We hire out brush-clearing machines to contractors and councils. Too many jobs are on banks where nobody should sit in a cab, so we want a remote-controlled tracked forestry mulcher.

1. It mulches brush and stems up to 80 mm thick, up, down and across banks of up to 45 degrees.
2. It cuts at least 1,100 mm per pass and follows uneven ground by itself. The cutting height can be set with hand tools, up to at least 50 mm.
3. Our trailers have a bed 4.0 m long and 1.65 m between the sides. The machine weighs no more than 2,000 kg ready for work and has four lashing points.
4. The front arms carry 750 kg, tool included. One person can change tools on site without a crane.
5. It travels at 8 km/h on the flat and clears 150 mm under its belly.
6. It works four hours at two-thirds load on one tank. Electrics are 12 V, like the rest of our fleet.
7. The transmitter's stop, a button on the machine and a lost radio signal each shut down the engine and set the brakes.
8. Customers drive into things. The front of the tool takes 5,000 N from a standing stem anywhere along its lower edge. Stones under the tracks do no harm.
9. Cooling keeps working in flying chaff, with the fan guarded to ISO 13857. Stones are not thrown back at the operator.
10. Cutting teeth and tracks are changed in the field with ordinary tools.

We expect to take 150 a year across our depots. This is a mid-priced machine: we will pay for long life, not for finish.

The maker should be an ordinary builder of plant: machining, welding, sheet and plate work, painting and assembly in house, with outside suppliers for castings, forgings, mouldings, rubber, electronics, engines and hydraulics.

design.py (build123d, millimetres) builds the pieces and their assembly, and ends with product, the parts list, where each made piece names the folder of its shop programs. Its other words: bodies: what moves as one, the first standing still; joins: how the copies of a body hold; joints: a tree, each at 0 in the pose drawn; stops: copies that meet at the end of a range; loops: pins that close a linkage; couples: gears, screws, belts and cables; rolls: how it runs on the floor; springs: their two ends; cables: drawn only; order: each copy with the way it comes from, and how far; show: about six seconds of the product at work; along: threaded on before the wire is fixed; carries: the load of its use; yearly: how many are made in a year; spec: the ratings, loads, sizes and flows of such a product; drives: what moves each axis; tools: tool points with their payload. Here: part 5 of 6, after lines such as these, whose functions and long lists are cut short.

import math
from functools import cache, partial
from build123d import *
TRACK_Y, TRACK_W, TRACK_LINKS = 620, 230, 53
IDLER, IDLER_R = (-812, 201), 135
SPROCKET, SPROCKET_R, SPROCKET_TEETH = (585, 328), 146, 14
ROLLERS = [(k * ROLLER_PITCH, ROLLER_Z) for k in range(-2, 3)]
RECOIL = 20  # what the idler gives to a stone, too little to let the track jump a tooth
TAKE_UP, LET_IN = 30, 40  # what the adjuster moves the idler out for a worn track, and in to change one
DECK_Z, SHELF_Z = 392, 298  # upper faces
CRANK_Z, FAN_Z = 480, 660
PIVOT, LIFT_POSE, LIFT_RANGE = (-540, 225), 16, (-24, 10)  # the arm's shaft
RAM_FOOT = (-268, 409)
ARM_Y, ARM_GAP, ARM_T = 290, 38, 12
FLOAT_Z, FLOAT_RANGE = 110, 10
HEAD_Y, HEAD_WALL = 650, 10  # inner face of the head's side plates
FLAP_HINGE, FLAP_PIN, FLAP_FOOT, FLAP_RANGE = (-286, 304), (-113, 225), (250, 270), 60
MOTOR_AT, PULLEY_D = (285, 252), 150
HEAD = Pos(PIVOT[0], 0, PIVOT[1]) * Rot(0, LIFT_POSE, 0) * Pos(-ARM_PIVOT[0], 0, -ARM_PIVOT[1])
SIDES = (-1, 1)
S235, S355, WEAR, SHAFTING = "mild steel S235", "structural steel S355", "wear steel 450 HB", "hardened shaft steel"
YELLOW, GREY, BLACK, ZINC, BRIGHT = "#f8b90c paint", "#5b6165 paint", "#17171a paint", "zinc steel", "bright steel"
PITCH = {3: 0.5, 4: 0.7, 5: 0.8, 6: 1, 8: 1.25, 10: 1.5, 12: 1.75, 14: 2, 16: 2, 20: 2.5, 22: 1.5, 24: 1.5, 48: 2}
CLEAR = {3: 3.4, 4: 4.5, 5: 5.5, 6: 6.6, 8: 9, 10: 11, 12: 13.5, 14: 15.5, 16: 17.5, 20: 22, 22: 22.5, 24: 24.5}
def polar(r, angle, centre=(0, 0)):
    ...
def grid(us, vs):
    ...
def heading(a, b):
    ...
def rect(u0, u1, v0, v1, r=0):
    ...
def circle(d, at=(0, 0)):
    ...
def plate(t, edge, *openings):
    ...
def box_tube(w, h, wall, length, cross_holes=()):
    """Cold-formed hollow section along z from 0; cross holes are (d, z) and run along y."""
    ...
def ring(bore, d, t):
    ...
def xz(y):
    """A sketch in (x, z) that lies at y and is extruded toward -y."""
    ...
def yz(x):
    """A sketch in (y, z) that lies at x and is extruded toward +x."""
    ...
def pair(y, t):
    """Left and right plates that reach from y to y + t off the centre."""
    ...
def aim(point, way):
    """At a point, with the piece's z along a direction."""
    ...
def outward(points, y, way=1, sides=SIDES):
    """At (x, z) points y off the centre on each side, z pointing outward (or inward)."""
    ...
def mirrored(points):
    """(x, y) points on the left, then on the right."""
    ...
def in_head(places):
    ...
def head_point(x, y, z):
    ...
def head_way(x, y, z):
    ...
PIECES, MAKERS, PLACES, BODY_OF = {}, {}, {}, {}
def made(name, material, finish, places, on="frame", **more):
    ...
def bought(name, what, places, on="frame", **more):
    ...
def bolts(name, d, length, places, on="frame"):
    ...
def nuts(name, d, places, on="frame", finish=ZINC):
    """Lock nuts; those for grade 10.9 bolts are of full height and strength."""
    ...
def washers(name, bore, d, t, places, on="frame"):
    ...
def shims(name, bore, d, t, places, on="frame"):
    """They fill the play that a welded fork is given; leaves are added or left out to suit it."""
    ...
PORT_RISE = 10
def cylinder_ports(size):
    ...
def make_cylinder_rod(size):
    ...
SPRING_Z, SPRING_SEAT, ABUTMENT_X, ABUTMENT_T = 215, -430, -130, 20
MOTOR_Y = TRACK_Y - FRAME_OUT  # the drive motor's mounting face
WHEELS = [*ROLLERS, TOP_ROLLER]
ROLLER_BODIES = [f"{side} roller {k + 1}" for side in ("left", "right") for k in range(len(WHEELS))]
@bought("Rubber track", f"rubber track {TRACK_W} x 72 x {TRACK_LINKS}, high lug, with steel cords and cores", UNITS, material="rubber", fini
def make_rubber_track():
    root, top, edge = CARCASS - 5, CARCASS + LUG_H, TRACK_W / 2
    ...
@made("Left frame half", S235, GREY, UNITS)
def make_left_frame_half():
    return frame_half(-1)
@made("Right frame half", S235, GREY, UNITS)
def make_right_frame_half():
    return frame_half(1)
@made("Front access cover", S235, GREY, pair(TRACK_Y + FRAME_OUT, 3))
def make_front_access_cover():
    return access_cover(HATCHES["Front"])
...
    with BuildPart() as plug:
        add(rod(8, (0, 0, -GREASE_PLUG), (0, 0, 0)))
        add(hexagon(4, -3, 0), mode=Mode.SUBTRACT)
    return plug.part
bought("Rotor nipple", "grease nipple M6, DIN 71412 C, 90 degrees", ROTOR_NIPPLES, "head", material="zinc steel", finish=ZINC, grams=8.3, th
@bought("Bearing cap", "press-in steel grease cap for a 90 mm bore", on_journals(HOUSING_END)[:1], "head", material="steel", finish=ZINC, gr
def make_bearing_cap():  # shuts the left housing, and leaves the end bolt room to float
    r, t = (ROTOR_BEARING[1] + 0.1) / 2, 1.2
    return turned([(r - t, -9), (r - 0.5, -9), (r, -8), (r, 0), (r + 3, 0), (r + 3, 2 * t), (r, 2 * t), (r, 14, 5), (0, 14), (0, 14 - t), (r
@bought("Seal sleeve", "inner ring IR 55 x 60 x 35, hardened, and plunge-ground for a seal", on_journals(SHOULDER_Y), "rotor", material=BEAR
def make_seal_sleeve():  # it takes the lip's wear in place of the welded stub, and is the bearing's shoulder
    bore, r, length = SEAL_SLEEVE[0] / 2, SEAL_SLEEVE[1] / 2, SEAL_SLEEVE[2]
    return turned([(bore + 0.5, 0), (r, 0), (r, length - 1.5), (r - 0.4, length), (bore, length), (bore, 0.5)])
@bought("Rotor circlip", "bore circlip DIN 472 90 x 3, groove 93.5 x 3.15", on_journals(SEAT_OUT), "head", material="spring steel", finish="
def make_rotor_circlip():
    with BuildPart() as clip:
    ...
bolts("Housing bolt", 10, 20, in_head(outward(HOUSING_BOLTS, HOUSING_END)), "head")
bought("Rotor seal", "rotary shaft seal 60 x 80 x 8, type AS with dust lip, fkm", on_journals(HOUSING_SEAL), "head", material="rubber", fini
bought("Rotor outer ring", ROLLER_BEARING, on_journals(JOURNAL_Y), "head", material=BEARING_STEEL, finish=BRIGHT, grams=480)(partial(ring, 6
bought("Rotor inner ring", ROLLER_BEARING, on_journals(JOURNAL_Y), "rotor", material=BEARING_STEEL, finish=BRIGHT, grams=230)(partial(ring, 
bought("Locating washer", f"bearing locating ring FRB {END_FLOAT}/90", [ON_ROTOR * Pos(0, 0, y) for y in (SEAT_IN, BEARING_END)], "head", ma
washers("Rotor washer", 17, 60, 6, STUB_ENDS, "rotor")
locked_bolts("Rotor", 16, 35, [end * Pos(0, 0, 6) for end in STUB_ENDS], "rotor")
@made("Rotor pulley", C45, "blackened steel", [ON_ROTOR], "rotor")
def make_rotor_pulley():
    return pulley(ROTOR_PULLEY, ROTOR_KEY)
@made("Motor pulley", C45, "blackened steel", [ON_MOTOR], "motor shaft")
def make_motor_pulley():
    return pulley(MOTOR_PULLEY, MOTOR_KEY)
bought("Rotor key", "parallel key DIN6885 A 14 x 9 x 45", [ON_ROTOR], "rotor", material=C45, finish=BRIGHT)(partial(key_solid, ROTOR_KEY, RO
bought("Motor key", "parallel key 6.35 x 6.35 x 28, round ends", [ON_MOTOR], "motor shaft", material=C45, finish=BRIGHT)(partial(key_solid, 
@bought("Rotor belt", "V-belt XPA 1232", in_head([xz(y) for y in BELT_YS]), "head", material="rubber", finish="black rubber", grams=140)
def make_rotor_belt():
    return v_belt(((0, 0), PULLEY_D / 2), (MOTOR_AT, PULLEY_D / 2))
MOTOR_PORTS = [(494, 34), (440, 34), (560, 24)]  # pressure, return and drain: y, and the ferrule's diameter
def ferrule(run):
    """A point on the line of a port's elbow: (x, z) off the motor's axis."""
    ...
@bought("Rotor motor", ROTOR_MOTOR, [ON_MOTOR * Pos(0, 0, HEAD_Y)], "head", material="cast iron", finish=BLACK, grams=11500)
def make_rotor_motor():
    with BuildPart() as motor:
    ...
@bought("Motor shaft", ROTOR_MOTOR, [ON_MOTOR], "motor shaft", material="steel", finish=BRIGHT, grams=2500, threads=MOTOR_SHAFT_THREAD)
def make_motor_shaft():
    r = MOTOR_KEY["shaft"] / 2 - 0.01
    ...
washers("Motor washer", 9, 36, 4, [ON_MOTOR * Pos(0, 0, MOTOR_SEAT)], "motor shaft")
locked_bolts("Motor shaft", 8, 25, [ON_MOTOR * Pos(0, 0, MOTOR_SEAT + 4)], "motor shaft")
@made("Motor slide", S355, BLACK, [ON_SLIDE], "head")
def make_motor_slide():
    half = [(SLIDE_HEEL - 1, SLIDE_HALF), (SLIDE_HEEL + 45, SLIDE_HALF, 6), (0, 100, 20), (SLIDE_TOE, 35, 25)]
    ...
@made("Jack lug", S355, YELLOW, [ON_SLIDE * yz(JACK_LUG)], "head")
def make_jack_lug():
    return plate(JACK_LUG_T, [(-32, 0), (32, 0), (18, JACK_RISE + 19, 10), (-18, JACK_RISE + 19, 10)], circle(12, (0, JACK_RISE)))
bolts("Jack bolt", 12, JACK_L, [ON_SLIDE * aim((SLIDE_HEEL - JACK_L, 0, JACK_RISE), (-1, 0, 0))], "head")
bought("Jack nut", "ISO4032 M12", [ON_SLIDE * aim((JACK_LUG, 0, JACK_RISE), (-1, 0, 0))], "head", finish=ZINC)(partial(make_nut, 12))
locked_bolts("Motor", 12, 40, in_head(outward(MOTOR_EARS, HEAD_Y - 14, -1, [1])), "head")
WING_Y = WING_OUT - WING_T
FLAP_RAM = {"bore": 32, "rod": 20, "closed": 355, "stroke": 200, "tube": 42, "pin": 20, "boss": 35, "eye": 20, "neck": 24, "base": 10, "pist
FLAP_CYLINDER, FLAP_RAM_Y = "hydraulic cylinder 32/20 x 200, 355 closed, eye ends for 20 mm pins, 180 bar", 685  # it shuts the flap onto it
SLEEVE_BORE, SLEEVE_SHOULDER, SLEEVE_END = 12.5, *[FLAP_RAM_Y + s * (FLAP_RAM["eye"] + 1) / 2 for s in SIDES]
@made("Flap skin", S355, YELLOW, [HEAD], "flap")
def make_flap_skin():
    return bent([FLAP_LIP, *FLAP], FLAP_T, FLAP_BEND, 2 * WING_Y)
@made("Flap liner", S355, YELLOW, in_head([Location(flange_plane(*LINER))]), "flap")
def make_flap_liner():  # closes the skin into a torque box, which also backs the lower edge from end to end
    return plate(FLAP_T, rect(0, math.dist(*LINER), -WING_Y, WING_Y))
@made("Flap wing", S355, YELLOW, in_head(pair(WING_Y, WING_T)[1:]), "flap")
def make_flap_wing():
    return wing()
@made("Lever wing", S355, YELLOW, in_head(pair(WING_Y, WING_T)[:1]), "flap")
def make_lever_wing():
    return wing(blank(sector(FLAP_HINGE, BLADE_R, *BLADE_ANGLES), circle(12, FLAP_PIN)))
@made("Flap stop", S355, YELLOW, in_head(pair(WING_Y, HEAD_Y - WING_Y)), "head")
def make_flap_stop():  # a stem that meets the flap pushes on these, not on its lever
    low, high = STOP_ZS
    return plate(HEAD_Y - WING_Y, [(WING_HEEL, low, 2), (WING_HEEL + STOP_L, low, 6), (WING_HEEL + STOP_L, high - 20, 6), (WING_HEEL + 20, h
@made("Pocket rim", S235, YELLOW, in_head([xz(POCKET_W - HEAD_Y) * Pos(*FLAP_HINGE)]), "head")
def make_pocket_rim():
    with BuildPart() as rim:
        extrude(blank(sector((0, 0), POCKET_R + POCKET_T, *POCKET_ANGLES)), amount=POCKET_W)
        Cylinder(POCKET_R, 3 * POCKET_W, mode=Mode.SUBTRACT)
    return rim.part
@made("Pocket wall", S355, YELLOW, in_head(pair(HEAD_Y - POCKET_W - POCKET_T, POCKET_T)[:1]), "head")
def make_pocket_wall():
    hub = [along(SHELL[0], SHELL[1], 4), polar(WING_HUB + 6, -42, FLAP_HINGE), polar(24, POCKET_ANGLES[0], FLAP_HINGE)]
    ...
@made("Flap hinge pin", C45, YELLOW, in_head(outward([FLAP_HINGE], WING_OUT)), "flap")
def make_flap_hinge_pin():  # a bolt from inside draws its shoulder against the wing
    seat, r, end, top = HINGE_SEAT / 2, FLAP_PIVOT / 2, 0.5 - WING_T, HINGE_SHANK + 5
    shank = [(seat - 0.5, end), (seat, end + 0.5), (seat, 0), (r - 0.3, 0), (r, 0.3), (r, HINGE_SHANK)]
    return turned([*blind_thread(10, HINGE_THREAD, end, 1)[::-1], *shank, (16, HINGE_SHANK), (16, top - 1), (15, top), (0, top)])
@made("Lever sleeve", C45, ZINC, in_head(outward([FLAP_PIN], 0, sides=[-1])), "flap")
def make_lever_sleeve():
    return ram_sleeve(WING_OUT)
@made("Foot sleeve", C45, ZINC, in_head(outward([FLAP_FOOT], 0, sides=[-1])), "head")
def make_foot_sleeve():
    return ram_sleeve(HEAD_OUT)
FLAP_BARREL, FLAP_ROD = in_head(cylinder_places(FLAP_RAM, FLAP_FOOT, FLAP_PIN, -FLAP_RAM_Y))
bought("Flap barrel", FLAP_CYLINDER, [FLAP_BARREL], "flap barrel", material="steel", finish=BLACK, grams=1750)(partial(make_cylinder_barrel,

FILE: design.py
bought("Flap rod", FLAP_CYLINDER, [FLAP_ROD], "flap rod", material="steel, hard chromed", finish="chrome", grams=950)(partial(make_cylinder_rod, FLAP_RAM))
washers("Sleeve washer", 13, 30, 3, in_head(outward([FLAP_FOOT, FLAP_PIN], SLEEVE_END, sides=[-1])), ["head", "flap"])
bolts("Foot bolt", 12, 65, in_head(outward([FLAP_FOOT], SLEEVE_END + 3, sides=[-1])), "head")
nuts("Foot nut", 12, in_head(outward([FLAP_FOOT], HEAD_Y, -1, [-1])), "head")
bolts("Lever bolt", 12, 65, in_head(outward([FLAP_PIN], SLEEVE_END + 3, sides=[-1])), "flap")
washers("Flap hinge washer", 10.5, 30, 3, in_head(outward([FLAP_HINGE], WING_Y, -1)), "flap")
bolts("Flap hinge bolt", 10, 20, in_head(outward([FLAP_HINGE], WING_Y - 3, -1)), "flap")

# ---------------------------------------------------------------- push bar
LEG_W, STAY_W, BAR_T, BAR_WALL, LEG_L, BAR_TAIL = 70, 60, 50, 3, 660, 38  # BAR_TAIL: from a tube's end to its bolt
BAR_SHIM = 3  # play of each tube at the head's side, and of each stay between its horns
BAR_OUT = HEAD_Y - BAR_SHIM
BAR_Y, BAR_IN = BAR_OUT - BAR_T / 2, BAR_OUT - BAR_T
STAY_SPAN = math.dist(STAY_FOOT, STAY_TOP)
PUSH_BEAM, PUSH_WALL, PUSH_BEAM_AT = 70, 4, polar(628, LEG_LEAN, LEG_FOOT)
HORN_T = 8
HORN_IN = BAR_IN - BAR_SHIM - HORN_T
HORN_BACK = [(-404, 781, 12), (-321, 800, 12), (-325, 874, 15), (-178, 921, 22), (-182, 993, 22)]


def leaning(foot, angle):
    """Both tubes that stand on a bolt at foot; z runs up the tube from its end."""
    return in_head([Pos(foot[0], s * BAR_Y, foot[1]) * Rot(0, 90 - angle, 0) * Pos(0, 0, -BAR_TAIL) for s in SIDES])


@made("Push leg", S355, BLACK, leaning(LEG_FOOT, LEG_LEAN), "head")
def make_push_leg():
    return box_tube(LEG_W, BAR_T, BAR_WALL, LEG_L + BAR_TAIL, [(CLEAR[16], BAR_TAIL)])


@made("Push stay", S355, BLACK, leaning(STAY_FOOT, heading(STAY_FOOT, STAY_TOP)), "head")
def make_push_stay():
    return box_tube(STAY_W, BAR_T, BAR_WALL, STAY_SPAN + BAR_TAIL + 22, [(CLEAR[16], BAR_TAIL), (CLEAR[16], BAR_TAIL + STAY_SPAN)])


@made("Outer horn", S355, BLACK, in_head(pair(BAR_OUT, HORN_T)), "head")
def make_outer_horn():
    return plate(HORN_T, [*HORN_BACK, (-668, 982, 20), (-660, 912, 20), (-483, 912, 30)], circle(CLEAR[16], STAY_TOP))


@made("Inner horn", S355, BLACK, in_head(pair(HORN_IN, HORN_T)), "head")
def make_inner_horn():
    return plate(HORN_T, [*HORN_BACK, (-512, 986, 12), (-492, 905, 30)], circle(CLEAR[16], STAY_TOP))


@made("Horn packer", S355, BLACK, in_head([place * Pos(*LEG_FOOT) * Rot(0, 0, LEG_LEAN) for place in pair(BAR_IN - BAR_SHIM, BAR_SHIM)]), "head")
def make_horn_packer():  # between leg and inner horn, it makes the fork wider than the stay
    return plate(BAR_SHIM, rect(LEG_L - 175, LEG_L - 10, -LEG_W / 2 - 4, LEG_W / 2 + 4, 4))


@made("Push beam", S355, BLACK, in_head([aim((PUSH_BEAM_AT[0], HORN_IN, PUSH_BEAM_AT[1]), (0, -1, 0))]), "head")
def make_push_beam():
    return box_tube(PUSH_BEAM, PUSH_BEAM, PUSH_WALL, 2 * HORN_IN)


SPIKE_STRIP_T, SPIKE_TOP, SPIKE_T = 8, 20, 12
ON_SPIKE_STRIP = Pos(PUSH_BEAM_AT[0] - PUSH_BEAM / 2 - SPIKE_STRIP_T, 0, PUSH_BEAM_AT[1])
SPIKES = in_head([ON_SPIKE_STRIP * Pos(0, y, 0) for y in range(-440, 441, 220)])


@made("Spike strip", S355, BLACK, in_head([ON_SPIKE_STRIP * yz(0)]), "head")
def make_spike_strip():
    return plate(SPIKE_STRIP_T, rect(20 - HORN_IN, HORN_IN - 20, -50, 30, 15))


@made("Spike", S355, BLACK, [place * xz(SPIKE_T / 2) for place in SPIKES], "head")
def make_spike():
    return plate(SPIKE_T, [(0, -35), (0, SPIKE_TOP), (-160, SPIKE_TOP), (-160, SPIKE_TOP - 7), (-125, 0, 30)])


@made("Spike flange", S355, BLACK, [place * Pos(0, 0, SPIKE_TOP) for place in SPIKES], "head")
def make_spike_flange():
    return plate(6, [(x, s * y, r) for s in SIDES for x, y, r in ((0, 40, 0), (-120, 28, 20), (-145, SPIKE_T / 2, 0))[::s]])


PUSH_BOLTS, SLEEVE_D, SLEEVE_WALL = [LEG_FOOT, STAY_FOOT], 30, 6


@made("Crush sleeve", S355, BLACK, in_head([place for at in (*PUSH_BOLTS, STAY_TOP) for place in outward([at], BAR_IN + BAR_WALL + 0.05)]), "head")
def make_crush_sleeve():  # keeps a bolt from flattening its tube
    return ring(SLEEVE_D - 2 * SLEEVE_WALL, SLEEVE_D, BAR_T - 2 * BAR_WALL - 0.1)


shims("Push bar shim", 17, 46, BAR_SHIM, in_head(outward(PUSH_BOLTS, BAR_OUT) + outward([STAY_TOP], BAR_IN, -1)), "head")
bolts("Push bar bolt", 16, 100, in_head(outward(PUSH_BOLTS, HEAD_OUT)), "head")
washers("Push bar washer", 17, 40, 6, in_head(outward(PUSH_BOLTS, BAR_IN, -1)), "head")
nuts("Push bar nut", 16, in_head(outward(PUSH_BOLTS, BAR_IN - 6, -1)), "head")
bolts("Horn bolt", 16, 100, in_head(outward([STAY_TOP], BAR_OUT + HORN_T)), "head")
nuts("Horn nut", 16, in_head(outward([STAY_TOP], HORN_IN, -1)), "head")


# ================================================================ joins
LEFT_RIGHT = ("left", "right")

PLACE_OF = {f"{name}-{k + 1}": place for name, places in PLACES.items() for k, place in enumerate(places)}


def each(name, side=None):
    """The copies of a piece, or those of the left (0) or right (1) side; the name of one copy stands for itself."""
    if name in PLACE_OF:
        return [name]
    names = [f"{name}-{k + 1}" for k in range(len(PLACES[name]))]
    return names if side is None else names[side * len(names) // 2:(side + 1) * len(names) // 2]


def joined(how, pairs):
    """Each copy of the more numerous piece is joined to its share of the other."""
    joins = []
    for pair_of in pairs:
        many, few = sorted((what if isinstance(what, list) else each(what) for what in pair_of), key=len, reverse=True)
        joins += [[copy, few[k * len(few) // len(many)], how] for k, copy in enumerate(many)]
    return joins


HEAD_SIDES, COVERS, WINGS, STUBS = ["Left head side-1", "Right head side-1"], ["Side cover-1", "Belt cover-1"], ["Lever wing-1", "Flap wing-1"], ["Idle stub-1", "Drive stub-1"]
SLEEVES, BOSSES = each("Crush sleeve"), each("Port boss")
BACK_BOSSES = BOSSES[1:7] + BOSSES[10:]
FRAME_HALVES = [f"{hand} frame half-{k}" for k in (1, 2) for hand in ("Left", "Right")]
WELDS = [  # MIG
    ("Left frame half", "Right frame half"), *[(FRAME_HALVES, piece) for piece in ("Tower plate", "Tower back", "Guide bar", "Spring abutment")],
    (FRAME_HALVES[1:3], "Motor plate"), (FRAME_HALVES[1:3], "Frame pad"), (FRAME_HALVES[::3], "Lashing eye"),
    ("Spring guide", "Spring abutment"), ("Tower plate", "Tower back"), (each("Tower plate")[1:3], "Motor plate"), ("Yoke cheek", "Yoke bridge"),
    *[("Chassis side", piece) for piece in ("Chassis floor", "Cross beam-1", "Cross beam-2", "Shaft boss", "Deck", "Shelf", "Engine bearer")],
    (each("Beam flange")[::2], "Cross beam-1"), (each("Beam flange")[1::2], "Cross beam-2"), ("Cylinder lug", "Cross beam-1"),
    ("Shaft boss", "Pivot tube"), (each("Pin stop", 0), each("Cylinder lug")[::3]), (each("Pin stop", 1), each("Arm plate")[::3]),
    ("Stand post", "Deck"), ("Tank post", "Shelf"), ("Nose cheek", "Chassis floor"), ("Nose cheek", "Nose guard"),
    *[(piece, "Battery tray") for piece in ("Chassis floor", "Nose cheek", "Battery stop")],
    ("Hoop foot", "Roll hoop"), ("Hoop gusset", "Roll hoop"), ("Hoop gusset", "Hoop foot"), ("Screen side", "Screen shell"),
    *[(piece, "Oil tank shell") for piece in ("Oil tank base", "Oil tank front", "Oil tank back", BOSSES[0], "Filler neck-1", "Gauge boss", "Drop pipe", "Cleaning flange")],
    *[(piece, "Oil tank base") for piece in ("Oil tank front", "Oil tank back", "Baffle", BOSSES[8])], (BACK_BOSSES, "Oil tank back"),
    *[(piece, "Oil tank front") for piece in ("Baffle", BOSSES[7], "Lower strut lug")], ("Baffle", "Oil tank back"),
    *[(piece, "Oil tank side") for piece in ("Oil tank base", "Oil tank shell", "Oil tank front", "Oil tank back")],
    *[(piece, "Fuel tank shell") for piece in ("Fuel tank base", "Fuel tank end", each("Filler neck")[1:])], *[(piece, "Fuel tank base") for piece in ("Fuel tank end", "Swirl pot", BOSSES[9])],
    ("Stand rail", "Stand"), ("Box wall", "Control box"), ("Lid bar", "Box wall"),
    ("Nose frame", "Hood"), ("Hood lug", "Nose frame"), ("Hood foot", "Hood"), ("Upper strut lug", "Hood"),
    ("Arm plate", "Pivot boss"), ("Arm plate", "Face plate"), (each("Arm plate")[1:3], "Arm tube"), ("Float pin", "Face plate"), *[("Face rib", piece) for piece in ("Face plate", "Arm tube", "Float pin")], (each("Arm plate")[::3], "Spring horn"),
    (each("Arm plate", 0), "Left coupler bracket"), (each("Arm plate", 1), "Right coupler bracket"),
    *[("Hitch rib", piece) for piece in ("Hitch plate", "Hitch bar", "Float plate", "Spring bar")], ("Float boss", "Float plate"), ("Float boss", "Hitch plate"), ("Spring bar", "Hitch plate"),
    *[(HEAD_SIDES, piece) for piece in ("Head shell", "Rear beam", "Cover post", "Deflector", "Flap stop")], ("Lower rim", COVERS), ("Upper rim", COVERS),
    ("Cleanout nut", "Lower rim"), ("Pocket rim", "Left head side"), ("Pocket wall", "Pocket rim"), ("Pocket wall", "Head shell"), ("Jack lug", "Right head side"),
    *[("Mount cheek", piece) for piece in ("Head shell", "Rear beam", "Mount roof", "Mount plate")], ("Mount roof", "Mount plate"), ("Mount roof", "Head shell"), ("Hitch hook", "Mount plate"),
    ("Skid plate", "Skid sole"), ("Skid rib", "Skid sole"), ("Skid rib", "Skid plate"),
    *[(piece, "Rotor tube") for piece in ("Rotor disc", "Tooth holder", "Depth limiter")], (each("Rotor disc", 0), "Idle stub"), (each("Rotor disc", 1), "Drive stub"),
    *[(piece, each("Rotor disc")[1::2]) for piece in ("Trim weight", "Labyrinth ring")],
    ("Flap liner", "Flap skin"), *[(WINGS, piece) for piece in ("Flap skin", "Flap liner")],
    ("Push leg", "Outer horn"), ("Push leg", "Horn packer"), ("Horn packer", "Inner horn"), ("Inner horn", "Push beam"), ("Spike strip", "Push beam"),
    ("Spike", "Spike strip"), ("Spike flange", "Spike strip"), ("Spike flange", "Spike"),
    (SLEEVES[:2], "Push leg"), (SLEEVES[2:4], "Push stay"), (SLEEVES[4:], "Push stay")]
PRESS_FITS = [
    ("Roller outer ring", "Track roller"), ("Roller seal", "Track roller"),
    ("Idler outer ring", "Idler"), ("Idler seal", "Idler"), ("Idler inner ring", "Idler axle"), ("Standoff", "Electrics panel"), ("Loom grommet", "Control box"),
    ("Pivot bush", "Pivot boss"), ("Float bush", "Float boss"), ("Rotor seal", "Bearing housing"), ("Rotor inner ring", STUBS), ("Seal sleeve", STUBS), ("Bearing cap", "Bearing housing-1"),
    ("Rotor outer ring", "Bearing housing")]  # an H7 push fit, in which the left ring can slide
JOINS = [*joined("weld", WELDS), *joined("press", PRESS_FITS), *joined("snap", [("Hub cap", "Drive hub"), ("Rotor circlip", "Bearing housing")]), *joined("glue", [("Lid seal", "Box lid")]),
         *joined("linked", [("Spring link", each("Pin eye bolt")[:2]), ("Relief chain", each("Pin eye bolt")[2:])])]

# ================================================================ joints
ACROSS_AXIS, ALONG_AXIS, UP_AXIS = [0, 1, 0], [1, 0, 0], [0, 0, 1]
FOOT_TURNS = 8 * 360  # undoes a hood foot bolt


def hinge(name, on, moves, at, axis=ACROSS_AXIS, **more):
    return {"name": name, "type": "hinge", "on": on, "moves": moves, "at": list(at), "axis": list(axis), **more}


def slide(name, on, moves, at, axis, travel):
    return {"name": name, "type": "slide", "on": on, "moves": moves, "at": list(at), "axis": list(axis), "range": list(travel)}


def at_y(point, y):
    return [point[0], y, point[1]]


def cylinder_joints(name, on, size, foot, tip):
    """A cylinder's barrel swings on its foot, and its rod slides toward the tip."""
    out = math.dist(foot, tip) - size["closed"]
    return [hinge(f"{name} swing", on, f"{name} barrel", foot), slide(f"{name} stroke", f"{name} barrel", f"{name} rod", foot, (Vector(tip) - Vector(foot)).normalized(), (-out, size["stroke"] - out))]


FLAP_ENDS = [list(head_point(x, -FLAP_RAM_Y, z)) for x, z in (FLAP_FOOT, FLAP_PIN)]
JOINTS = [
    hinge("lift", "frame", "arm", at_y(PIVOT, 0), range=list(LIFT_RANGE)),
    hinge("float", "arm", "head", head_point(FLOAT_X, 0, FLOAT_Z), head_way(1, 0, 0), range=[-FLOAT_RANGE, FLOAT_RANGE]),
    hinge("rotor", "head", "rotor", HEAD.position),
    hinge("rotor motor", "head", "motor shaft", head_point(MOTOR_AT[0], HEAD_Y, MOTOR_AT[1])),
    hinge("flap", "head", "flap", head_point(FLAP_HINGE[0], 0, FLAP_HINGE[1]), range=[0, FLAP_RANGE]),
    *cylinder_joints("flap", "head", FLAP_RAM, *FLAP_ENDS),
    hinge("crank", "frame", "crank", (BELL_X, 0, CRANK_Z), ALONG_AXIS),
    hinge("fan", "frame", "fan", (BELT_X, 0, FAN_Z), ALONG_AXIS),
    hinge("alternator", "frame", "alternator", (BELT_X, *ALTERNATOR), ALONG_AXIS),
    *[{**hinge(body, "frame", body, (*at, HOOD_Z), UP_AXIS, range=[0, FOOT_TURNS], comes_out=True), "type": "screw", "pitch": PITCH[8]} for body, at in zip(FOOT_BODIES, mirrored([HOOD_FOOT]))],
    hinge("hood", "frame", "hood", at_y(HOOD_PIVOT, 0), (0, -1, 0), range=[0, HOOD_RANGE], after=dict.fromkeys(FOOT_BODIES, FOOT_TURNS), holds_by=["Hood foot bolt-1", "Hood foot-1"]),
    *cylinder_joints("strut", "hood", STRUT, at_y(STRUT_TOP, STRUT_Y), at_y(STRUT_FOOT, STRUT_Y)),
    *[hinge(body, "frame", body, (HINGE_MIDDLE + CATCH_PIN[0], SCREEN_OUT + CATCH_PIN[1], z), UP_AXIS, range=[0, CATCH_RANGE], holds_by=[f"Catch strap-{k}", f"Catch keeper-{k}"])
      for k, (body, z) in enumerate(zip(CATCH_BODIES, HINGE_ZS), 1)],
    hinge("screen", "frame", "screen", (HINGE_MIDDLE, -SCREEN_OUT - KNUCKLE_Z, HINGE_ZS[0]), (0, 0, -1), range=[0, SCREEN_RANGE], after=dict.fromkeys(CATCH_BODIES, 90), holds_by=["Catch strap-1", "Catch keeper-1"])]
LOOPS = [{"between": ["flap rod", "flap"], "at": FLAP_ENDS[1], "axis": ACROSS_AXIS}, {"between": ["strut rod", "frame"], "at": at_y(STRUT_FOOT, STRUT_Y), "axis": ACROSS_AXIS}]
COUPLES = [
    {"follows": "rotor motor", "drive": "rotor", "between": ["Motor pulley-1", "Rotor pulley-1"], "belt": "Rotor belt-1"},
    *[{"follows": joint, "drive": "crank", "between": [pulley, "Crankshaft-1"], "belt": "Fan belt-1"} for joint, pulley in (("fan", "Fan-1"), ("alternator", "Alternator pulley-1"))]]
STOPS = [
    *[{"joint": "float", "at": s * FLOAT_RANGE, "between": ["Guide bush-1", "Face plate-1"]} for s in SIDES],
    *[{"joint": "flap", "at": 0, "between": list(met)} for met in zip(WINGS, each("Flap stop"))],
    {"joint": "hood", "at": 0, "between": ["Hood foot-1", "Stand rail-1"]},
    {"joint": "hood", "at": HOOD_RANGE, "between": ["Nose frame-1", "Nose guard-1"]},
    {"joint": "screen", "at": SCREEN_RANGE, "between": ["Screen side-1", "Deck-1"]}]
SPRINGS, LEVELLING_SPRINGS = [], ["Float spring-1", "Motor side spring-1"]
CARRYING = [f"{side} roller 3" for side in LEFT_RIGHT]
# Lift: both cylinders together at 180 and 200 bar, on their shortest lever of 140 mm. Flap: at its 40 bar reliefs, shutting and opening on 105 mm.
# Rotor: what the engine gives through pump and motor, and the motor at 280 bar. Tracks: 400 cc at 250 and 350 bar, and 60 l/min for 9 km/h.
DRIVES = [
    {"joint": "lift", "by": ["Lift barrel-1", "Lift rod-1"], "rated": 11600, "peak": 12900, "speed": 9, "brake": True},
    {"joint": "rotor", "by": ["Rotor motor-1", "Motor shaft-1"], "rated": 78, "peak": 111, "speed": 16200},
    {"joint": "flap", "by": ["Flap barrel-1", "Flap rod-1"], "rated": 200, "peak": 330, "speed": 30, "brake": True},
    {"joint": "crank", "by": ["Engine-1", "Crankshaft-1"], "rated": 87, "peak": 100, "speed": 18000}]
for k, (side, s) in enumerate(zip(LEFT_RIGHT, SIDES)):
    y, track, sprocket = s * TRACK_Y, f"Rubber track-{k + 1}", f"Sprocket-{k + 1}"
    adjuster = [f"Adjuster rod-{k + 1}", f"Adjuster barrel-{k + 1}"]
    drop = HITCH_LOW - EYE_ZS[k] + EYE_D / 2
    wheels = [(f"{side} idler", f"Idler-{k + 1}"), *zip(ROLLER_BODIES[k * len(WHEELS):], each("Track roller", k))]
    JOINTS += [
        hinge(f"{side} track", "frame", f"{side} sprocket", at_y(SPROCKET, y)),
        slide(f"{side} recoil", "frame", f"{side} adjuster", (SPRING_SEAT, y, SPRING_Z), ALONG_AXIS, (0, RECOIL)),
        {**slide(f"{side} take-up", f"{side} adjuster", f"{side} yoke", (PISTON_X, y, SPRING_Z), ALONG_AXIS, (-TAKE_UP, LET_IN)), "holds_by": adjuster},
        hinge(f"{side} idler", f"{side} yoke", f"{side} idler", at_y(IDLER, y)),
        *[hinge(body, "frame", body, at_y(at, y)) for (body, _), at in zip(wheels[1:], WHEELS)],
        slide(EYE_BODIES[k], "head", EYE_BODIES[k], FLOAT_ENDS[k][1], head_way(0, 0, 1), (drop, 0)),
        *cylinder_joints(side, "frame", LIFT_RAM, at_y(RAM_FOOT, s * ARM_Y), at_y(RAM_TIP, s * ARM_Y))]
    LOOPS.append({"between": [f"{side} rod", "arm"], "at": at_y(RAM_TIP, s * ARM_Y), "axis": ACROSS_AXIS})
    COUPLES += [{"follows": joint, "drive": f"{side} track", "between": [wheel, sprocket], "belt": track} for joint, wheel in wheels if joint not in CARRYING]
    STOPS += [{"joint": f"{side} recoil", "at": at, "between": [f"{nut}-{k + 1}", f"Spring guide-{k + 1}"]} for at, nut in ((0, "Tension nut"), (RECOIL, "Recoil stop nut"))]
    STOPS += [{"joint": f"{side} take-up", "at": at, "between": adjuster} for at in (-TAKE_UP, LET_IN)]
    STOPS += [{"joint": EYE_BODIES[k], "at": at, "between": [f"{piece}-{k + 1}", "Spring bar-1"]} for at, piece in ((0, "Eye nut"), (drop, "Spring eye bolt"))]
    SPRINGS += [
        {"copy": f"Recoil spring-{k + 1}", "from": [f"{side} adjuster", [SPRING_SEAT, y, SPRING_Z]], "to": ["frame", [ABUTMENT_X, y, SPRING_Z]]},
        {"copy": f"Relief spring-{k + 1}", "from": ["frame", list(RELIEF_ENDS[k][0])], "to": ["arm", list(RELIEF_ENDS[k][1])]},
        {"copy": LEVELLING_SPRINGS[k], "from": ["arm", list(FLOAT_ENDS[k][0])], "to": [EYE_BODIES[k], list(FLOAT_ENDS[k][1])]}]
    DRIVES.append({"joint": f"{side} track", "by": [f"Drive motor-{k + 1}", f"Drive hub-{k + 1}"], "rated": 1500, "peak": 2100, "speed": 890, "brake": True})

# ================================================================ hoses and cables
HOSE, BRAID, SLEEVE, CONDUIT, RED = "#3a3835 rubber", "#8b8680 rubber", "#47443f rubber", "black plastic", "red plastic"


def on(body, *points):
    """Points of a cable's way; those on the arm and the head are given in the head's frame."""
    return [(body, head_point(*p) if body in ("arm", "head") else Vector(p)) for p in points]


def cable(d, finish, way):
    spots = [spot for _, spot in way]
    legs = [b - a for a, b in zip(spots, spots[1:])]
    headings = [run.normalized() for run in (legs[0], *[a / a.length ** 2 + b / b.length ** 2 for a, b in zip(legs, legs[1:])], legs[-1])]
    return {"d": d, "finish": finish, "through": [[body, [round(c, 1) for c in spot], [round(c, 3) for c in run]] for (body, spot), run in zip(way, headings)]}


def fixed(d, finish, *points):
    return cable(d, finish, on("frame", *points))


def from_tail(y, z):
    return on("arm", (BRACKET_X + COUPLER_TAIL, y, z), (BRACKET_X + COUPLER_TAIL + 25, y, z))


def from_nose(size, k):
    (y, z), nose = COUPLERS[size][k], BRACKET_X - COUPLER_NOSE[size]
    return on("arm", (nose, y, z), (nose - 25, y, z))


def to_motor(k):
    return on("head", *[(MOTOR_AT[0] + x, MOTOR_PORTS[k][0], MOTOR_AT[1] + z) for x, z in (ferrule(85), ferrule(70))])


def to_port(body, barrel, size, k):
    return [(body, (barrel * Pos(cylinder_ports(size)[k], 0, size["tube"] / 2 + rise)).position) for rise in (PORT_RISE + 12, PORT_RISE)]


def to_burst_valve(k):
    return [(BODY_OF[f"Burst valve-{k + 1}"], (BURST_PLACES[k] * Pos(BURST_REACH + run, 0, BURST_RISE)).position) for run in (15, 0)]


def from_pick_up(s):
    """Its hose, up the tank's roof beside the filler and down behind the tank."""
    roof = [tuple((CAP_PLACES[2] * Pos(*at)).position) for at in (hose_tail(s, 45), hose_tail(s, 60), (-170, 58 * s, -6))]
    y = roof[-1][1]
    return [*roof, (-156, y, 883), (-118, y, 879), (-103, y, 840), (-107, y, 715)]


def from_union(port, length=UNION_L):
    return [tuple((port * Pos(0, 0, BOSS_H + length + run)).position) for run in (0, 15)]


# Tool pump and rotor motor make one closed loop, and each half of the travel pump another with its wheel motor. The charge pumps and the gear pump
# draw from the tank. The motors drain into the pumps' cases, which join at the through drive and empty through the cooler straight into the tank, past no filter.
# While the oil is cold, a short hose and a 1.5 bar relief valve pass the cooler by, so that the cases see 2 bar at most.
# The gear pump feeds the valve block, which returns through the filter and a check valve; a pilot hose brings it the charge pressure for the brakes.
# Hoses that cross to the arm hang in a bight as long as the lift needs. The shortest, to the left cylinder's foot, leaves the valve block low down, so that it bends on four diameters.
TOOL_HOSES = [
    cable(29, HOSE, from_nose("Large", 0) + on("head", (421, 296, 399), (243, 300, 467), (176, 414, 460)) + to_motor(0)),
    cable(29, HOSE, from_nose("Large", 1) + on("head", (388, 244, 363), (240, 240, 407), (166, 359, 427)) + to_motor(1)),
    cable(19, BRAID, from_nose("Small", 4) + on("head", (390, 285, 300), (235, 292, 325), (120, 365, 368), (100, 470, 420), (175, 548, 425)) + to_motor(2)),
    cable(29, HOSE, from_tail(*COUPLERS["Large"][0]) + on("frame", (-630, 381, 535), (-510, 449, 491), (-369, 411, 499), (-286, 307, 519), (-198, 237, 504), (-95, 176, 512), (-51, 91, 527), (-50, 86, 527))),
    cable(29, HOSE, from_tail(*COUPLERS["Large"][1]) + on("frame", (-621, 342, 540), (-512, 409, 514), (-391, 385, 519), (-301, 282, 527), (-215, 217, 529), (-129, 200, 537), (-45, 165, 538), (4, 88, 527), (5, 86, 527))),
    cable(19, BRAID, from_tail(*COUPLERS["Small"][4]) + on("frame", (-640, 362, 510), (-515, 425, 475), (-400, 375, 497), (-335, 240, 494), (-215, 185, 474), (-89, 161, 455), (-45, 113, 450), (-35, 86, 450))),
    fixed(72, SLEEVE, (-610, 384, 523), (-513, 433, 492), (-400, 410, 499))]
FLAP_HOSES = [
    cable(14, HOSE, from_nose("Small", k) + on("head", (500, y - 25, 392 - 14 * k), (425, y - 130, 352 - 14 * k), (363, -532, 332 - 14 * k), (HOSE_HOLE[0] + 6, -HEAD_Y + 25, HOSE_HOLE[1] + 9 - 18 * k), (HOSE_HOLE[0] - 4, -HEAD_OUT - 12, HOSE_HOLE[1] + 9 - 18 * k), *run)
          + to_port("flap barrel", FLAP_BARREL, FLAP_RAM, 1 - k))
    for k, y, run in ((0, -312, [(288, -712, 315), (123, -709, 336), (24, -FLAP_RAM_Y - 8, 341)]), (1, -290, [(291, -691, 328), (264, -FLAP_RAM_Y, 336)]))]
VALVE_HOSES = [
    *[cable(16, HOSE, from_tail(y, z) + on("frame", (-670, -325 + 18 * (k % 2), 512 - 12 * (k // 2)), (-600, -352, 470), (-525, -363, 457), (-451, -345, 488), (-420, -288, 515), (-383, -212 + 22 * k, 477), (-345, -207 + 22 * k, 431), (-325, -210 + 22 * k, 420)))
      for k, (y, z) in enumerate(COUPLERS["Small"][:4])],
    fixed(46, SLEEVE, (-655, -335, 500), (-600, -356, 470), (-525, -364, 460), (-452, -348, 490), (-420, -300, 522)),
    *[cable(14, HOSE, on("frame", *run) + to_burst_valve(k)) for k, run in enumerate((
        [(-215, -206, 342), (-200, -206, 342), (-161, -209, 362), (-144, -221, 414), (-170, -260, 463), (-206, -265, 485)],
        [(-215, -180, 425), (-198, -180, 429), (-160, -205, 475), (-200, -253, 524), (-300, -272, 529), (-410, -266, 516)],
        [(-255, -125, 360), (-253, -89, 368), (-250, 110, 366), (-205, 165, 405), (-185, 205, 455), (-215, 228, 484)],
        [(-233, -125, 360), (-231, -89, 368), (-231, 110, 366), (-240, 175, 420), (-320, 222, 462), (-420, 256, 496)]))]]
TETHERS = [
    cable(TETHER_D, "#23477f plastic", on("arm", *run, (x + 8 * s, y, z), (x, y, z)))
    for s, runs in ((-1, ([(632, -324, 362), (636, -342, 345), (650, -350, 298)], [(622, 318, 343), (612, 316, 295), (620, 298, 256)])),
                    (1, ([(780, -328, 362), (768, -346, 322), (730, -352, 290)], [(780, 318, 335), (768, 324, 300), (715, 312, 262)])))
    for (x, y, z), run in zip(DUST_CAPS, runs)]
TRAVEL_HOSES = [
    fixed(d, HOSE, *[(x, s * y, z) for x, y, z in (*start, (-73, 202 - 24 * k, 571), (81, 204 - 10 * k, 559 - 18 * k), (148 - 6 * k, 216 - 13 * k, 423), (198, 225 - 24 * k, 325), (272, 214 - 24 * k, 293), (448, 190 - 24 * k, 269),
                                                   (548 + 28 * k, 237, 275), (567 + 28 * k, 314, 295), (557 + 28 * k, MOTOR_Y + MOTOR_BACK, 305))])
    for s in SIDES for k, d, start in ((0, 22, [(-200, 86, 535), (-188, 124, 541), (-140, 178, 556)]), (1, 22, [(-165, 86, 535), (-154, 115, 548), (-114, 160, 569)]))]
BRAKE_HOSES = [
    fixed(10, HOSE, (-235, -125, 320), (-230, -90, 315), (-150, s * 40, 310), (40, s * 69, 305), (142, s * 111, 305), (300, s * 142, 286), (559, s * 174, 251), (618, s * 244, 276), (615, s * 330, 325), (612, s * (MOTOR_Y + MOTOR_BACK), 335)) for s in SIDES]
DRAIN_HOSES = [
    fixed(12, HOSE, (-170, s * 50, CRANK_Z - PUMP_HALF), (-159, s * 54, 378), (-90, s * 71, 345), (36, s * 103, 333), (148, s * 123, 331), (324, s * 162, 316), (540, s * 150, 238), (600, s * 245, 255), (598, s * 330, 275), (598, s * (MOTOR_Y + MOTOR_BACK), 288)) for s in SIDES]
SUPPLY_HOSES = [
    fixed(22, HOSE, *from_union(UNION_PORTS[0]), (-404, -62, 344), (-356, -53, 388), (-345, -50, CRANK_Z - PUMP_HALF)),
    fixed(26, HOSE, *from_union(UNION_PORTS[1]), (-426, 0, 358), (-407, 0, 429), (-407, 0, 430)),
    fixed(22, HOSE, *from_union(UNION_PORTS[2]), (-300, 66, 330), (-150, 34, 329), (-86, -12, 358), (-61, -29, 394), (-55, -32, CRANK_Z - PUMP_HALF)),
    fixed(16, HOSE, (-440, -38, 480), (-439, -74, 473), (-401, -136, 410), (-354, -144, 382), (-325, -145, 378)),
    fixed(10, HOSE, (-185, -86, 445), (-183, -100, 443), (-166, -135, 424), (-184, -163, 396), (-215, -166, 390)),
    fixed(16, HOSE, (-215, -145, 345), (-170, -151, 338), (-110, -140, 331), (-34, -113, 327), (1, -121, 326), (25, -135, 325)),
    fixed(26, HOSE, (-517, -232, 538), (-495, -233, 521), (-420, -240, 480), (-300, -246, 459), (-193, -237, 458), (-121, -217, 459), (-58, -214, 412), (-29, -198, 360), (-12, -190, 330)),
    fixed(22, HOSE, *from_union(CASE_PORTS[0]), (-407, -144, 355), (-311, -105, 382), (-246, -101, 386), (-85, -216, 342), (86, -216, 356), (193, -170, 319), (450, -135, 300), (700, -170, 318), (811, -189, 369), (830, -190, DECK_Z + 8)),
    fixed(19, BRAID, *from_union(CASE_PORTS[1], RELIEF_L), (-430, -159, 440), (-386, -137, 438), (-363, -94, 436), (-362, -86, 436)),
    fixed(22, HOSE, (830, 190, DECK_Z + 8), (811, 188, 369), (700, 165, 318), (450, 135, 300), (200, 150, 311), (105, 110, 316), (54, 81, 321), (1, 58, 340), (-33, 41, 384), (-42, 35, CRANK_Z - 72)),
    fixed(30, "#c9cbcd plastic", (770, -215, 905), (725, -217, 910), (651, -204, 899), (597, -165, 854), (585, -123, 802), (588, -102, 780)),
    fixed(30, HOSE, (COOLER_XS[0], 225, 450), (719, 213, 451), (660, 170, 455), (628, 120, 460)),
    fixed(10, HOSE, *from_pick_up(-1), (-92, 85, 668), (-70, 170, 660), (-48, 225, 664), (-24, 240, 668)),
    fixed(10, HOSE, *from_pick_up(1), (-85, -68, 672), (0, -85, 660), (95, -88, 662), (149, -91, 720), (203, -81, 733), (225, -80, 745)),
    fixed(10, HOSE, (36, 247, 668), (60, 245, 664), (125, 205, 665), (160, 60, 700), (200, -150, 740), (255, -200, 728), (290, -200, 722)),
    fixed(6, CONDUIT, (THROTTLE_AT[0] + THROTTLE_L, THROTTLE_AT[1], BOX_Z - STAND_T - THROTTLE_DROP), (170, -255, 670), (330, -252, 676), (430, -220, 682), SPEED_LEVER),
    fixed(10, HOSE, (380, -225, 722), (416, -243, 748), (490, -248, 789), (533, -224, 741), (550, -195, 700), (552, -190, 672)),
    fixed(6, CONDUIT, (-440, 170, SHELF_Z + 120), (-425, 170, 445), (-370, 178, 440), (-250, 215, 385), (-100, 220, 385), (120, 227, 405), (238, 247, 414), (589, 120, 326), (681, 68, 312), (780, 10, 350), (799, 0, 385),
          *[(AIR_X, 0, z) for z in (DECK_Z + 8, DECK_Z + 23, FAN_Z - AIR_R)])]


FUSE_TOP = PANEL_Z + 62


def down_way(name):
    return [(*shifted([LOOM_WAYS[name]], *LOOM_HOLE)[0], z) for z in (PANEL_Z + 30, PANEL_Z + 2, PANEL_Z - 14, PANEL_Z - 36)]


def lead(name, start, *run, finish=CONDUIT):
    """A cable that leaves the box through its way in the seal."""
    return fixed(LOOM_SIZES[name], finish, *start, *down_way(name), *run)


def up_from(plug, shift=0):
    x, y = shifted([BOARD_PLUGS[plug]], *BOARD_AT)[0]
    return [(x, y + shift, BOARD_Z + BOARD_T + rise) for rise in (0, 25)]


SOLENOIDS = zip(grid(SIDES, (-31, -213, -324)), 2 * ("valves", "relays", "relays"))  # each pump coil, and its plug
POLE_Z = BATTERY_TOP + TERMINAL_H
# Rails: 12 V from the 34 Ah battery, through the terminal fuse and the isolator, to the starter (11 mm cables) and the fuse box (8 mm).
# The 55 A alternator feeds the isolator's battery stud through a fusible link, so that it keeps the battery when the isolator opens and the engine stops.
# Minus returns through the engine and the earth lug on the chassis. Every thinner cable has a plus and a minus core.
# From the fuse box: logic 12 V 3 A to the controller, which feeds the receiver, tilt sensor and display and talks to them and to the throttle actuator over CAN;
# coils and throttle 12 V 15 A through two stop relays in series; and by relays the starter solenoid 30 A, glow plugs 25 A, fuel solenoid 1 A, light bar 3 A,
# horn 4 A, and compressor with its dump valve 9 A.
# Stop loop: the stop relays' coils run through the stop button, the receiver's own two stop contacts and a driver of the controller. So the button, the transmitter's stop,
# a lost radio link or the watchdog each cut the coils' rail, which centres the pumps, sets both brakes, locks the arm and shuts off the fuel.
# Controller drivers, each with its resettable fuse and all on the plus side, so that a core on the chassis starts nothing. From the coils' rail: the travel pump's four coils and the tool pump's two
# (1.2 A, measured in their return cores, 5 mm cables); unloader, lift, float, flap and brake valves (1.3 A, 10 mm cable); run, starter, glow, light and fan relays (0.15 A).
# From the logic's rail, which outlasts a stop: the stop loop (0.3 A), the horn's relay (0.15 A), and the beacon (0.4 A, 4 mm cable), which flashes while the machine is live.
# Controller inputs: coolant temperature, engine oil pressure and speed (12 mm engine loom); oil level and temperature, filter blockage, the valve block's pressure
# sender and the fuel level (5 mm cables).
LOOM = [
    fixed(11, RED, (*TERMINALS[1], POLE_Z), (-747, 120, 571), (-742, 156, 574), (-734, 188, 530), (-734, 202, 461), (-685, 218, 385), (-560, 220, 335), (-300, 222, 320), (-120, 200, 335), (0, 155, 400), (48, 135, 490), (50, 115, 580), (30, 48, 628),
          *down_way("battery")[::-1], (36, 70, 792), (39, 188, 821), (ISOLATOR_AT[0], BOX_Y - 50, ISOLATOR_AT[1])),
    fixed(11, RED, (ISOLATOR_AT[0] + 10, BOX_Y - 45, ISOLATOR_AT[1]), (69, 201, 818), (64, 60, 793), *down_way("starter"), (52, 70, 630), (112, 155, 625), (170, 160, 600), (205, 158, 595)),
    fixed(11, CONDUIT, (*TERMINALS[0], POLE_Z), (-750, -85, 590), (-758, 20, 610), (-758, 150, 605), (-752, 186, 540), (-745, 215, 455), (-690, 227, 372), (-559, 230, 320), (-301, 226, 308), (-100, 225, 320), (76, 191, 353), (204, 176, 398), (243, 139, 431), (245, 115, 440)),
    fixed(8, CONDUIT, (EARTH_BOLT[0] + 34, EARTH_BOLT[1], SHELF_Z + 5), (149, 169, 315), (205, 165, 370), (228, 138, 406), (228, 115, 412)),
    lead("earth", [(-15, 195, FUSE_TOP), (-9, 173, 812), (35, 75, 801)], (60, 95, 628), (70, 165, 530), (84, 186, 410), (106, 174, 345), (EARTH_BOLT[0] + 20, EARTH_BOLT[1], SHELF_Z + 10)),
    lead("solenoid", [(35, 190, FUSE_TOP), (43, 169, 807), (62, 60, 795)], (95, 85, 652), (170, 160, 650), (240, 180, 640), (260, 166, 614)),
    lead("fuel stop", [(28, 175, FUSE_TOP), (31, 155, 812), (68, 46, 798)], (102, -86, 648), (152, -184, 660), (260, -245, 660), (390, -245, 650), (435, -225, 642), (440, -205, 640)),
    lead("glow", [(45, 198, FUSE_TOP), (48, 172, 814), (56, 70, 802)], (80, 52, 655), (130, 55, 690), (175, 58, 765), (225, 60, 780)),
    lead("filter", [*up_from("sensors", 4), (10, -100, 800), (48, -35, 795)], (60, -74, 639), (70, -139, 520), (72, -160, 380), (58, -150, SHELF_Z + 50)),
    lead("gauge", [*up_from("sensors", -4), (-15, -121, 809), (4, -15, 791)], (-30, -19, 611), (-199, -40, 593), (-480, -150, 575), (-545, -215, 530), (-595, -209, 505), (GAUGE_SCREWS[1][0] + 18, -GAUGE_Y - 7, 500)),
    lead("fuel level", [*up_from("sensors", -2), (-20, -121, 815), (0, -10, 797)], (-25, 36, 655), (-85, 42, 668), (-104, 44, 715), (-104, 44, 835), (-114, 44, 872), (-145, 44, 877), (-215, 44, 851), (-280, 22, 829), *[tuple((CAP_PLACES[2] * Pos(-run, 0, z)).position) for run, z in ((55, -3), (28, 1))]),
    lead("pressure", [*up_from("sensors", 2), (-5, -110, 802), (14, -30, 790)], (-10, -40, 625), (-90, -135, 578), (-170, -150, 500), (-205, -145, 440), (-215, -143, 432)),
    lead("alternator", [(ISOLATOR_AT[0], BOX_Y - 45, ISOLATOR_AT[1] - 10), (48, 205, 802), (58, 70, 785)], (82, 90, 648), (170, 190, 630), (330, 205, 636), (450, 198, 665), (ALTERNATOR_XS[0], *ALTERNATOR), finish=RED),
    fixed(8, RED, (ISOLATOR_AT[0] - 10, BOX_Y - 45, ISOLATOR_AT[1]), (10, 220, 816), (1, 192, 794), (0, 185, FUSE_TOP)),
    fixed(8, RED, *up_from("supply"), (-36, 30, 780), (-32, 126, 806), (-30, 146, 783), (-30, 150, FUSE_TOP)),
    fixed(6, CONDUIT, *up_from("relays", -10), (-50, -70, 806), (-15, 130, 815), (-10, 159, 790), (-10, 160, FUSE_TOP)),
    fixed(6, CONDUIT, (20, 150, FUSE_TOP), (20, 140, 799), (4, 31, 859), (*STOP_AT, LID_Z - 46)),
    fixed(6, CONDUIT, (-22, 90, PANEL_Z + 48), (-22, 95, 780), (-22, 125, 800), (-22, 160, 790), (-22, 168, FUSE_TOP)),
    fixed(4, CONDUIT, *up_from("relays", -18), (-40, -140, 815), (-6, -97, 855), (*BEACON_AT, LID_Z - 16)),
    fixed(6, CONDUIT, *up_from("radio"), (8, -18, 765), (-12, 20, 750), (-14, 56, PANEL_Z + 25)),
    fixed(6, CONDUIT, *up_from("tilt"), (10, -201, 804), (5, -248, 760), (8, -222, PANEL_Z + 26)),
    fixed(6, CONDUIT, *up_from("display"), (10, -205, 805), (-10, -235, 826), (DISPLAY_AT[0], 30 - BOX_Y, DISPLAY_AT[1])),
    fixed(4, CONDUIT, (*AERIAL_AT, LID_Z - 16), (9, 90, 851), (10, 90, PANEL_Z + 48)),
    lead("throttle", [*up_from("throttle"), (43, -37, 768), (50, -17, 793), (59, 7, 768)], (48, -30, 650), (10, -140, 655), (0, -225, 664), (20, -252, 669), (*THROTTLE_AT, BOX_Z - STAND_T - THROTTLE_DROP)),
    lead("valves", [*up_from("valves", -8), (54, -89, 793), (36, -25, 790)], (8, -37, 619), (-90, -150, 590), (-190, -175, 577), (-227, -178, 546), (-234, -178, SHELF_Z + 225)),
    *[lead(f"coil {k + 1}", [*up_from(plug, 3 * k), (20, -48, 781)], (3, s * 80, 645), *[(-95, s * 69, 584)] * (x < -100), (x + 30, s * 117, 589), (x, s * 94, 573), (x, s * 86, CRANK_Z + 90))
      for k, ((s, x), plug) in enumerate(SOLENOIDS)],
    lead("engine", [*up_from("sensors"), (8, -111, 810), (38, -22, 806)], (62, -40, 632), (95, -125, 645), (140, -195, 705), (160, -240, 790), (260, -244, 822), (386, -256, 810), (472, -240, 790), (505, -239, 721), (502, -224, 668), (500, -205, 650)),
    lead("horn", [(40, 150, FUSE_TOP), (37, 135, 794), (16, 38, 789)], (-35, -73, 626), (-85, -140, 560), (-95, -172, 470), (-95, -175, SHELF_Z + 135)),
    lead("compressor", [(48, 160, FUSE_TOP), (50, 140, 800), (38, 70, 779)], (-14, 110, 640), (-146, 154, 578), (-341, 166, 401), (-378, 170, SHELF_Z + 45)),
    lead("lamp", [(52, 175, FUSE_TOP), (57, 153, 809), (70, 45, 786)], (62, 130, 640), (58, 250, 632), (20, 305, 645), (-30, 318, 700), (-38, 320, 799), (-37, 320, 1000), (-38, 274, 1122), (-40, 180, 1149), (-52, 140, 1112), (-66, 112, 1076),
         (HOOP_X, 80, 1074), (HOOP_X, 66, LAMP_Z - 52))]
CABLES = [*TOOL_HOSES, *FLAP_HOSES, *VALVE_HOSES, *TRAVEL_HOSES, *BRAKE_HOSES, *DRAIN_HOSES, *SUPPLY_HOSES, *LOOM, *TETHERS]

# ================================================================ order of assembly
ABOVE, BELOW, FRONT, REAR, LEFT, RIGHT = (0, 0, 1), (0, 0, -1), (-1, 0, 0), (1, 0, 0), (0, -1, 0), (0, 1, 0)
HEAD_ABOVE, HEAD_BELOW, HEAD_FRONT, HEAD_REAR = (head_way(*way) for way in (ABOVE, BELOW, FRONT, REAR))
GROUPS = []

def own(copy, way=ABOVE):
    """A direction in a copy's own frame; screws, nuts and rings come along their z."""
    return (PLACE_OF[copy] * Pos(*way)).position - PLACE_OF[copy].position


def outside(copy):
    return LEFT if PLACE_OF[copy].position.Y < 0 else RIGHT


def inside(copy):
    return RIGHT if PLACE_OF[copy].position.Y < 0 else LEFT


def put(what, way=own, travel=60, **more):
    """Steps that bring in these copies, one for each direction."""
    steps = {}
    for copy in what if isinstance(what, list) else each(what):
        steps.setdefault(tuple(round(c, 5) for c in (way(copy) if callable(way) else way)), []).append(copy)
    return [{"put": names, "from": list(direction), "travel": travel, **more} for direction, names in steps.items()]


def fit(*names, side=None, way=own, travel=60):
    return [step for name in names for step in put(each(name, side), way, travel)]


def first(*names):
    return [{"put": list(names)}]


def steered(what, *path):
    return [{"put": what if isinstance(what, list) else each(what), "path": [list(move) for move in path]}]


def wound(name, how="wound"):  # the tracks and belts are levered over slack wheels
    return [{"put": [copy], "in_place": how} for copy in each(name)]


def aside(name, steps):
    """Builds a group on the bench, and gives its name for the step that fits it."""
    GROUPS.append({"group": name, "steps": steps})
    return [f"@{name}"]


def wheel(kind, body, land, k):
    ends = [[*[f"{kind} {part}-{n}" for part in ("inner ring", "outer ring", "seal")], f"{land}-{n}"] for n in (2 * k + 1, 2 * k + 2)]
    return aside(f"{kind.lower()} {k + 1}", first(f"{body}-{k + 1}") + put(f"{kind} axle-{k + 1}", travel=160) + [step for end in ends for step in put(end[:2]) + put(end[2]) + put(end[3])])


def track_unit(k):
    out, side = (LEFT, RIGHT)[k], LEFT_RIGHT[k]
    yoke = aside(f"{side} yoke", [
        *first(f"Yoke bridge-{k + 1}"), *fit("Yoke cheek", side=k), *put([f"Adjuster barrel-{k + 1}", f"Adjuster rod-{k + 1}"], REAR),
        *fit("Tension rod", "Rod jam nut", "Recoil stop nut", "Recoil spring", side=k, way=REAR, travel=ROD_L),
        *put(wheel("Idler", "Idler", "Axle spacer", k), FRONT, 300), *fit("Idler screw", side=k)])
    abutment, rollers = aside(f"{side} abutment", first(f"Spring abutment-{k + 1}") + fit("Spring guide", side=k, travel=80)), []
    for n, way in enumerate([BELOW] * len(ROLLERS) + [ABOVE], k * len(WHEELS)):
        rollers += put(wheel("Roller", "Track roller", "Axle cap", n), way, 140) + put(each("Roller shim")[2 * n:2 * n + 2], way, 70)
    return put(aside(f"{side} track unit", [
        *first(f"Left frame half-{k + 1}"), *put(f"Right frame half-{k + 1}", RIGHT), *fit("Guide bar", side=k, way=FRONT, travel=300), *put(abutment, BELOW, 200),
        *fit("Tower plate", side=k, way=ABOVE), *fit("Tower back", side=k, way=REAR, travel=140), *fit("Motor plate", "Frame pad", side=k, way=inside), *fit("Lashing eye", side=k),
        *put(yoke, FRONT, 900), *fit("Tension nut", side=k, travel=100), *rollers, *fit("Roller washer", "Roller bolt", side=k),
        *put([f"Drive motor-{k + 1}", f"Drive hub-{k + 1}"], out, 330), *fit("Drive motor bolt", side=k), *fit("Sprocket", side=k, travel=160), *fit("Sprocket nut", "Hub cap", side=k),
        *fit("Front access cover", "Rear access cover", side=k, way=out), *fit("Access cover bolt", side=k)]), out, 300)


def stub(side, name):
    return put(aside(name.lower(), first(f"{name}-1") + [step for disc in each("Rotor disc", side) for step in put(disc, inside, 200)][::-1]), (LEFT, RIGHT)[side], 300)


def housing(k):
    return aside(f"bearing housing {k}", first(f"Bearing housing-{k}") + fit(f"Grease plug-{k}", f"Rotor nipple-{k}", travel=30))


def side_case(k):
    return aside(f"{LEFT_RIGHT[k]} cover", [
        *first(COVERS[k]), *fit("Lower rim", "Upper rim", side=k, way=inside), *fit("Cleanout nut", side=k), *fit("Cleanout plate", side=k, way=HEAD_BELOW), *fit("Cleanout bolt", side=k)])


def push_stay(k):
    stay = f"Push stay-{k + 1}"
    return aside(f"{LEFT_RIGHT[k]} stay", first(stay) + put(SLEEVES[2 + k], own(stay, BELOW)) + put(SLEEVES[4 + k], own(stay)))


CHASSIS_STEPS = [
    *first("Chassis floor-1"), *put("Chassis side", outside), *put("Cross beam", LEFT, 1100), *put("Shaft boss", travel=80), *put("Pivot tube", ABOVE, 200), *fit("Shelf", "Engine bearer", way=ABOVE, travel=200),
    *[step for k in (1, 2, 0, 3) for step in put(f"Cylinder lug-{k + 1}", outside, 280)], *put(each("Pin stop", 0)), *put("Beam flange", outside), *fit("Deck", "Stand post", "Tank post", way=ABOVE, travel=200),
    *put("Nose cheek", FRONT), *fit("Battery tray", "Battery stop", way=ABOVE, travel=200), *put("Nose guard", FRONT),
    *put("Belly plate", BELOW), *fit("Belly bolt", "Port trim", travel=25)]
ARM_STEPS = [
    *put(aside("arm", [
        *first("Face plate-1"), *put("Float pin", HEAD_REAR, 240), *put("Arm plate", HEAD_REAR), *put("Arm tube", HEAD_BELOW, 150), *put("Face rib", HEAD_ABOVE, 220),
        *put("Pivot boss", travel=100), *put("Spring horn", outside), *put(each("Pin stop", 1)),
        *fit("Left coupler bracket", "Right coupler bracket", way=HEAD_ABOVE), *put("Pivot bush"), *put(each("Grease nipple")[:2]), *put("Thrust ring", HEAD_FRONT, 220)]), FRONT, 600),
    *put("Pivot shaft", LEFT, 700), *steered("Cross bolt", (110, 0, 0), (0, 0, 300)), *steered("Cross nut", (-25, 0, 0), (0, 0, 300)), *fit("Pivot washer", "Pivot bolt"),
    *[step for k in (1, 2) for step in put([f"Lift barrel-{k}", f"Lift rod-{k}"], ABOVE, 300)], *put("Burst valve"),
    *put("Cylinder pin", travel=80), *fit("Inner pin washer", "Pin bolt", "Pin eye bolt", travel=35),
    *wound("Relief chain", "opened"), *wound("Spring link", "opened"), *put("Relief spring", outside), *put("Dust cap", HEAD_ABOVE),
    *fit("Small coupler", "Large coupler", way=HEAD_FRONT, travel=140), *[step for nut in each("Small coupler nut") + each("Large coupler nut") for step in steered(nut, HEAD_REAR * 100, HEAD_ABOVE * 250)],
    *put(aside("hitch", [
        *first("Hitch plate-1"), *put("Hitch rib", HEAD_REAR), *put("Hitch bar", LEFT, 420), *fit("Float plate", "Float boss", way=HEAD_REAR, travel=220), *put("Spring bar", HEAD_BELOW),
        *fit("Float bush", "Grease nipple-3"), *fit("Spring eye bolt", "Eye nut", travel=45)]), HEAD_FRONT, 220),
    *fit("Float washer", "Float bolt"),
    *[step for name, run in (("Guide bush", 28), ("Guide lock washer", 10), ("Guide bolt", 60)) for step in steered(name, HEAD_REAR * run, HEAD_ABOVE * 400)],
    *fit("Float spring", "Motor side spring", way=HEAD_REAR)]
POWER_STEPS = [
    *fit("Valve block", "Air compressor", "Hydraulic filter", "Horn", "Earth lug", way=ABOVE, travel=350), *fit("Unit bolt", "Earth bolt"), *put(each("Engine mount")[:len(MOUNTS)]),
    *put(aside("power unit", [
        *first("Engine-1", "Crankshaft-1", "Fan-1", "Rotary union-1", "Alternator-1", "Alternator pulley-1"), *put("Exhaust bolt", travel=120), *wound("Fan belt"), *put("Belt guard", ABOVE, 250), *put("Belt guard bolt"), *put("Oil filler cap"), *put("Pump coupling", FRONT, 100), *put("Coupling bolt", travel=80),
        *put("Pump adapter", FRONT), *put("Adapter bolt"), *put(["Tool pump-1", "Pump shaft-1"], FRONT, 100), *put("Tool pump bolt", travel=35),
        *put("Travel pump", FRONT), *put("Travel pump bolt", travel=35), *put("Gear pump", FRONT), *put("Gear pump bolt"),
        *fit("Engine mount-5", "Pump post", "Pump mount bolt", way=BELOW)]), ABOVE, 500),
    *put("Pump post bolt", travel=300),
    *[step for k, s in enumerate(SIDES) for step in steered(each("Engine bolt", k), (0, 0, 30), (0, 200 * s, 0))], *put("Cleaner bracket", LEFT), *steered("Air cleaner", (-8, 0, 0), (0, 0, 250)), *put("Cleaner bolt"), *put("Silencer", ABOVE, 100), *steered("Silencer bolt", (0, 0, -30), (0, 200, 0)),
    *put("Heat shield", ABOVE, 160), *put("Shield screw"),
    *put(aside("cooler", [*first("Cooler-1"), *put("Cooler cheek-1", LEFT), *put("Cooler cheek-2", RIGHT), *fit("Cooler bolt", "Shroud bolt"), *put("Cooler cap", ABOVE), *put("Cooler cap bolt")]), REAR, 250),
    *put("Cheek bolt"), *put("Finger guard-1", LEFT, 300), *put("Finger guard-2", RIGHT, 300), *put("Finger guard bolt", travel=20), *put("Brace buffer"), *put("Cooler brace", ABOVE, 200), *fit("Buffer bolt", "Brace bolt"),
    *put("Fan guard top", LEFT, 150), *put("Fan guard", outside), *put("Fan guard screw"),
    *put("Left engine guard", LEFT), *put("Right engine guard", RIGHT), *put("Guard bolt"),
    *put(aside("screen box", [
        *first("Screen shell-1"), *put("Screen side", outside), *[step for k, s in enumerate(SIDES) for step in steered(f"Side mesh-{k + 1}", (0, -40 * s, 0), (-330, 0, 0))],
        *steered("Back mesh", own("Back mesh-1") * 20, (-330, 0, 0)), *steered("Top mesh", (0, 0, -4), (10, 0, -30), (0, 0, -90), (-330, 0, 0)), *steered("Front mesh", (15, 0, -8), (0, 0, -120), (-330, 0, 0)),
        *put("Mesh rivet"),
        *[step for k in (1, 2) for step in put([f"Fixed leaf-{k}", f"Moving leaf-{k}"])], *fit("Catch keeper", "Hinge screw", "Hinge nut")]), REAR, 100),
    *[step for k in (1, 2) for step in put([f"Catch bracket-{k}", f"Catch strap-{k}"])], *put("Cheek screw")]
BODY_STEPS = [
    *put(aside("hoop", [*first("Roll hoop-1"), *put("Hoop foot", BELOW), *put("Hoop gusset", ABOVE), *put("Light bar", BELOW), *put("Light bar screw")]), ABOVE, 800), *put("Hoop bolt"),
    *steered(aside("stand", [
        *first("Stand-1"), *put("Stand rail", BELOW), *steered("Throttle actuator", (0, 0, -5), (200, 0, 0)), *steered("Water separator", (0, 0, -5), (-200, 0, 0)),
        *[step for s in SIDES for step in steered([screw for screw in each("Hanger screw") if PLACE_OF[screw].position.Y * s > 0], (0, 0, -60), (0, -120 * s, 0), (0, 0, -150))]]), (0, 0, 280), (-500, 0, 0)),
    *put(each("Stand bolt")[::2], travel=200), *[step for k, s in ((2, -1), (4, 1)) for step in steered(f"Stand bolt-{k}", (0, 0, 30), (60, 0, 0), (0, 200 * s, 0))],
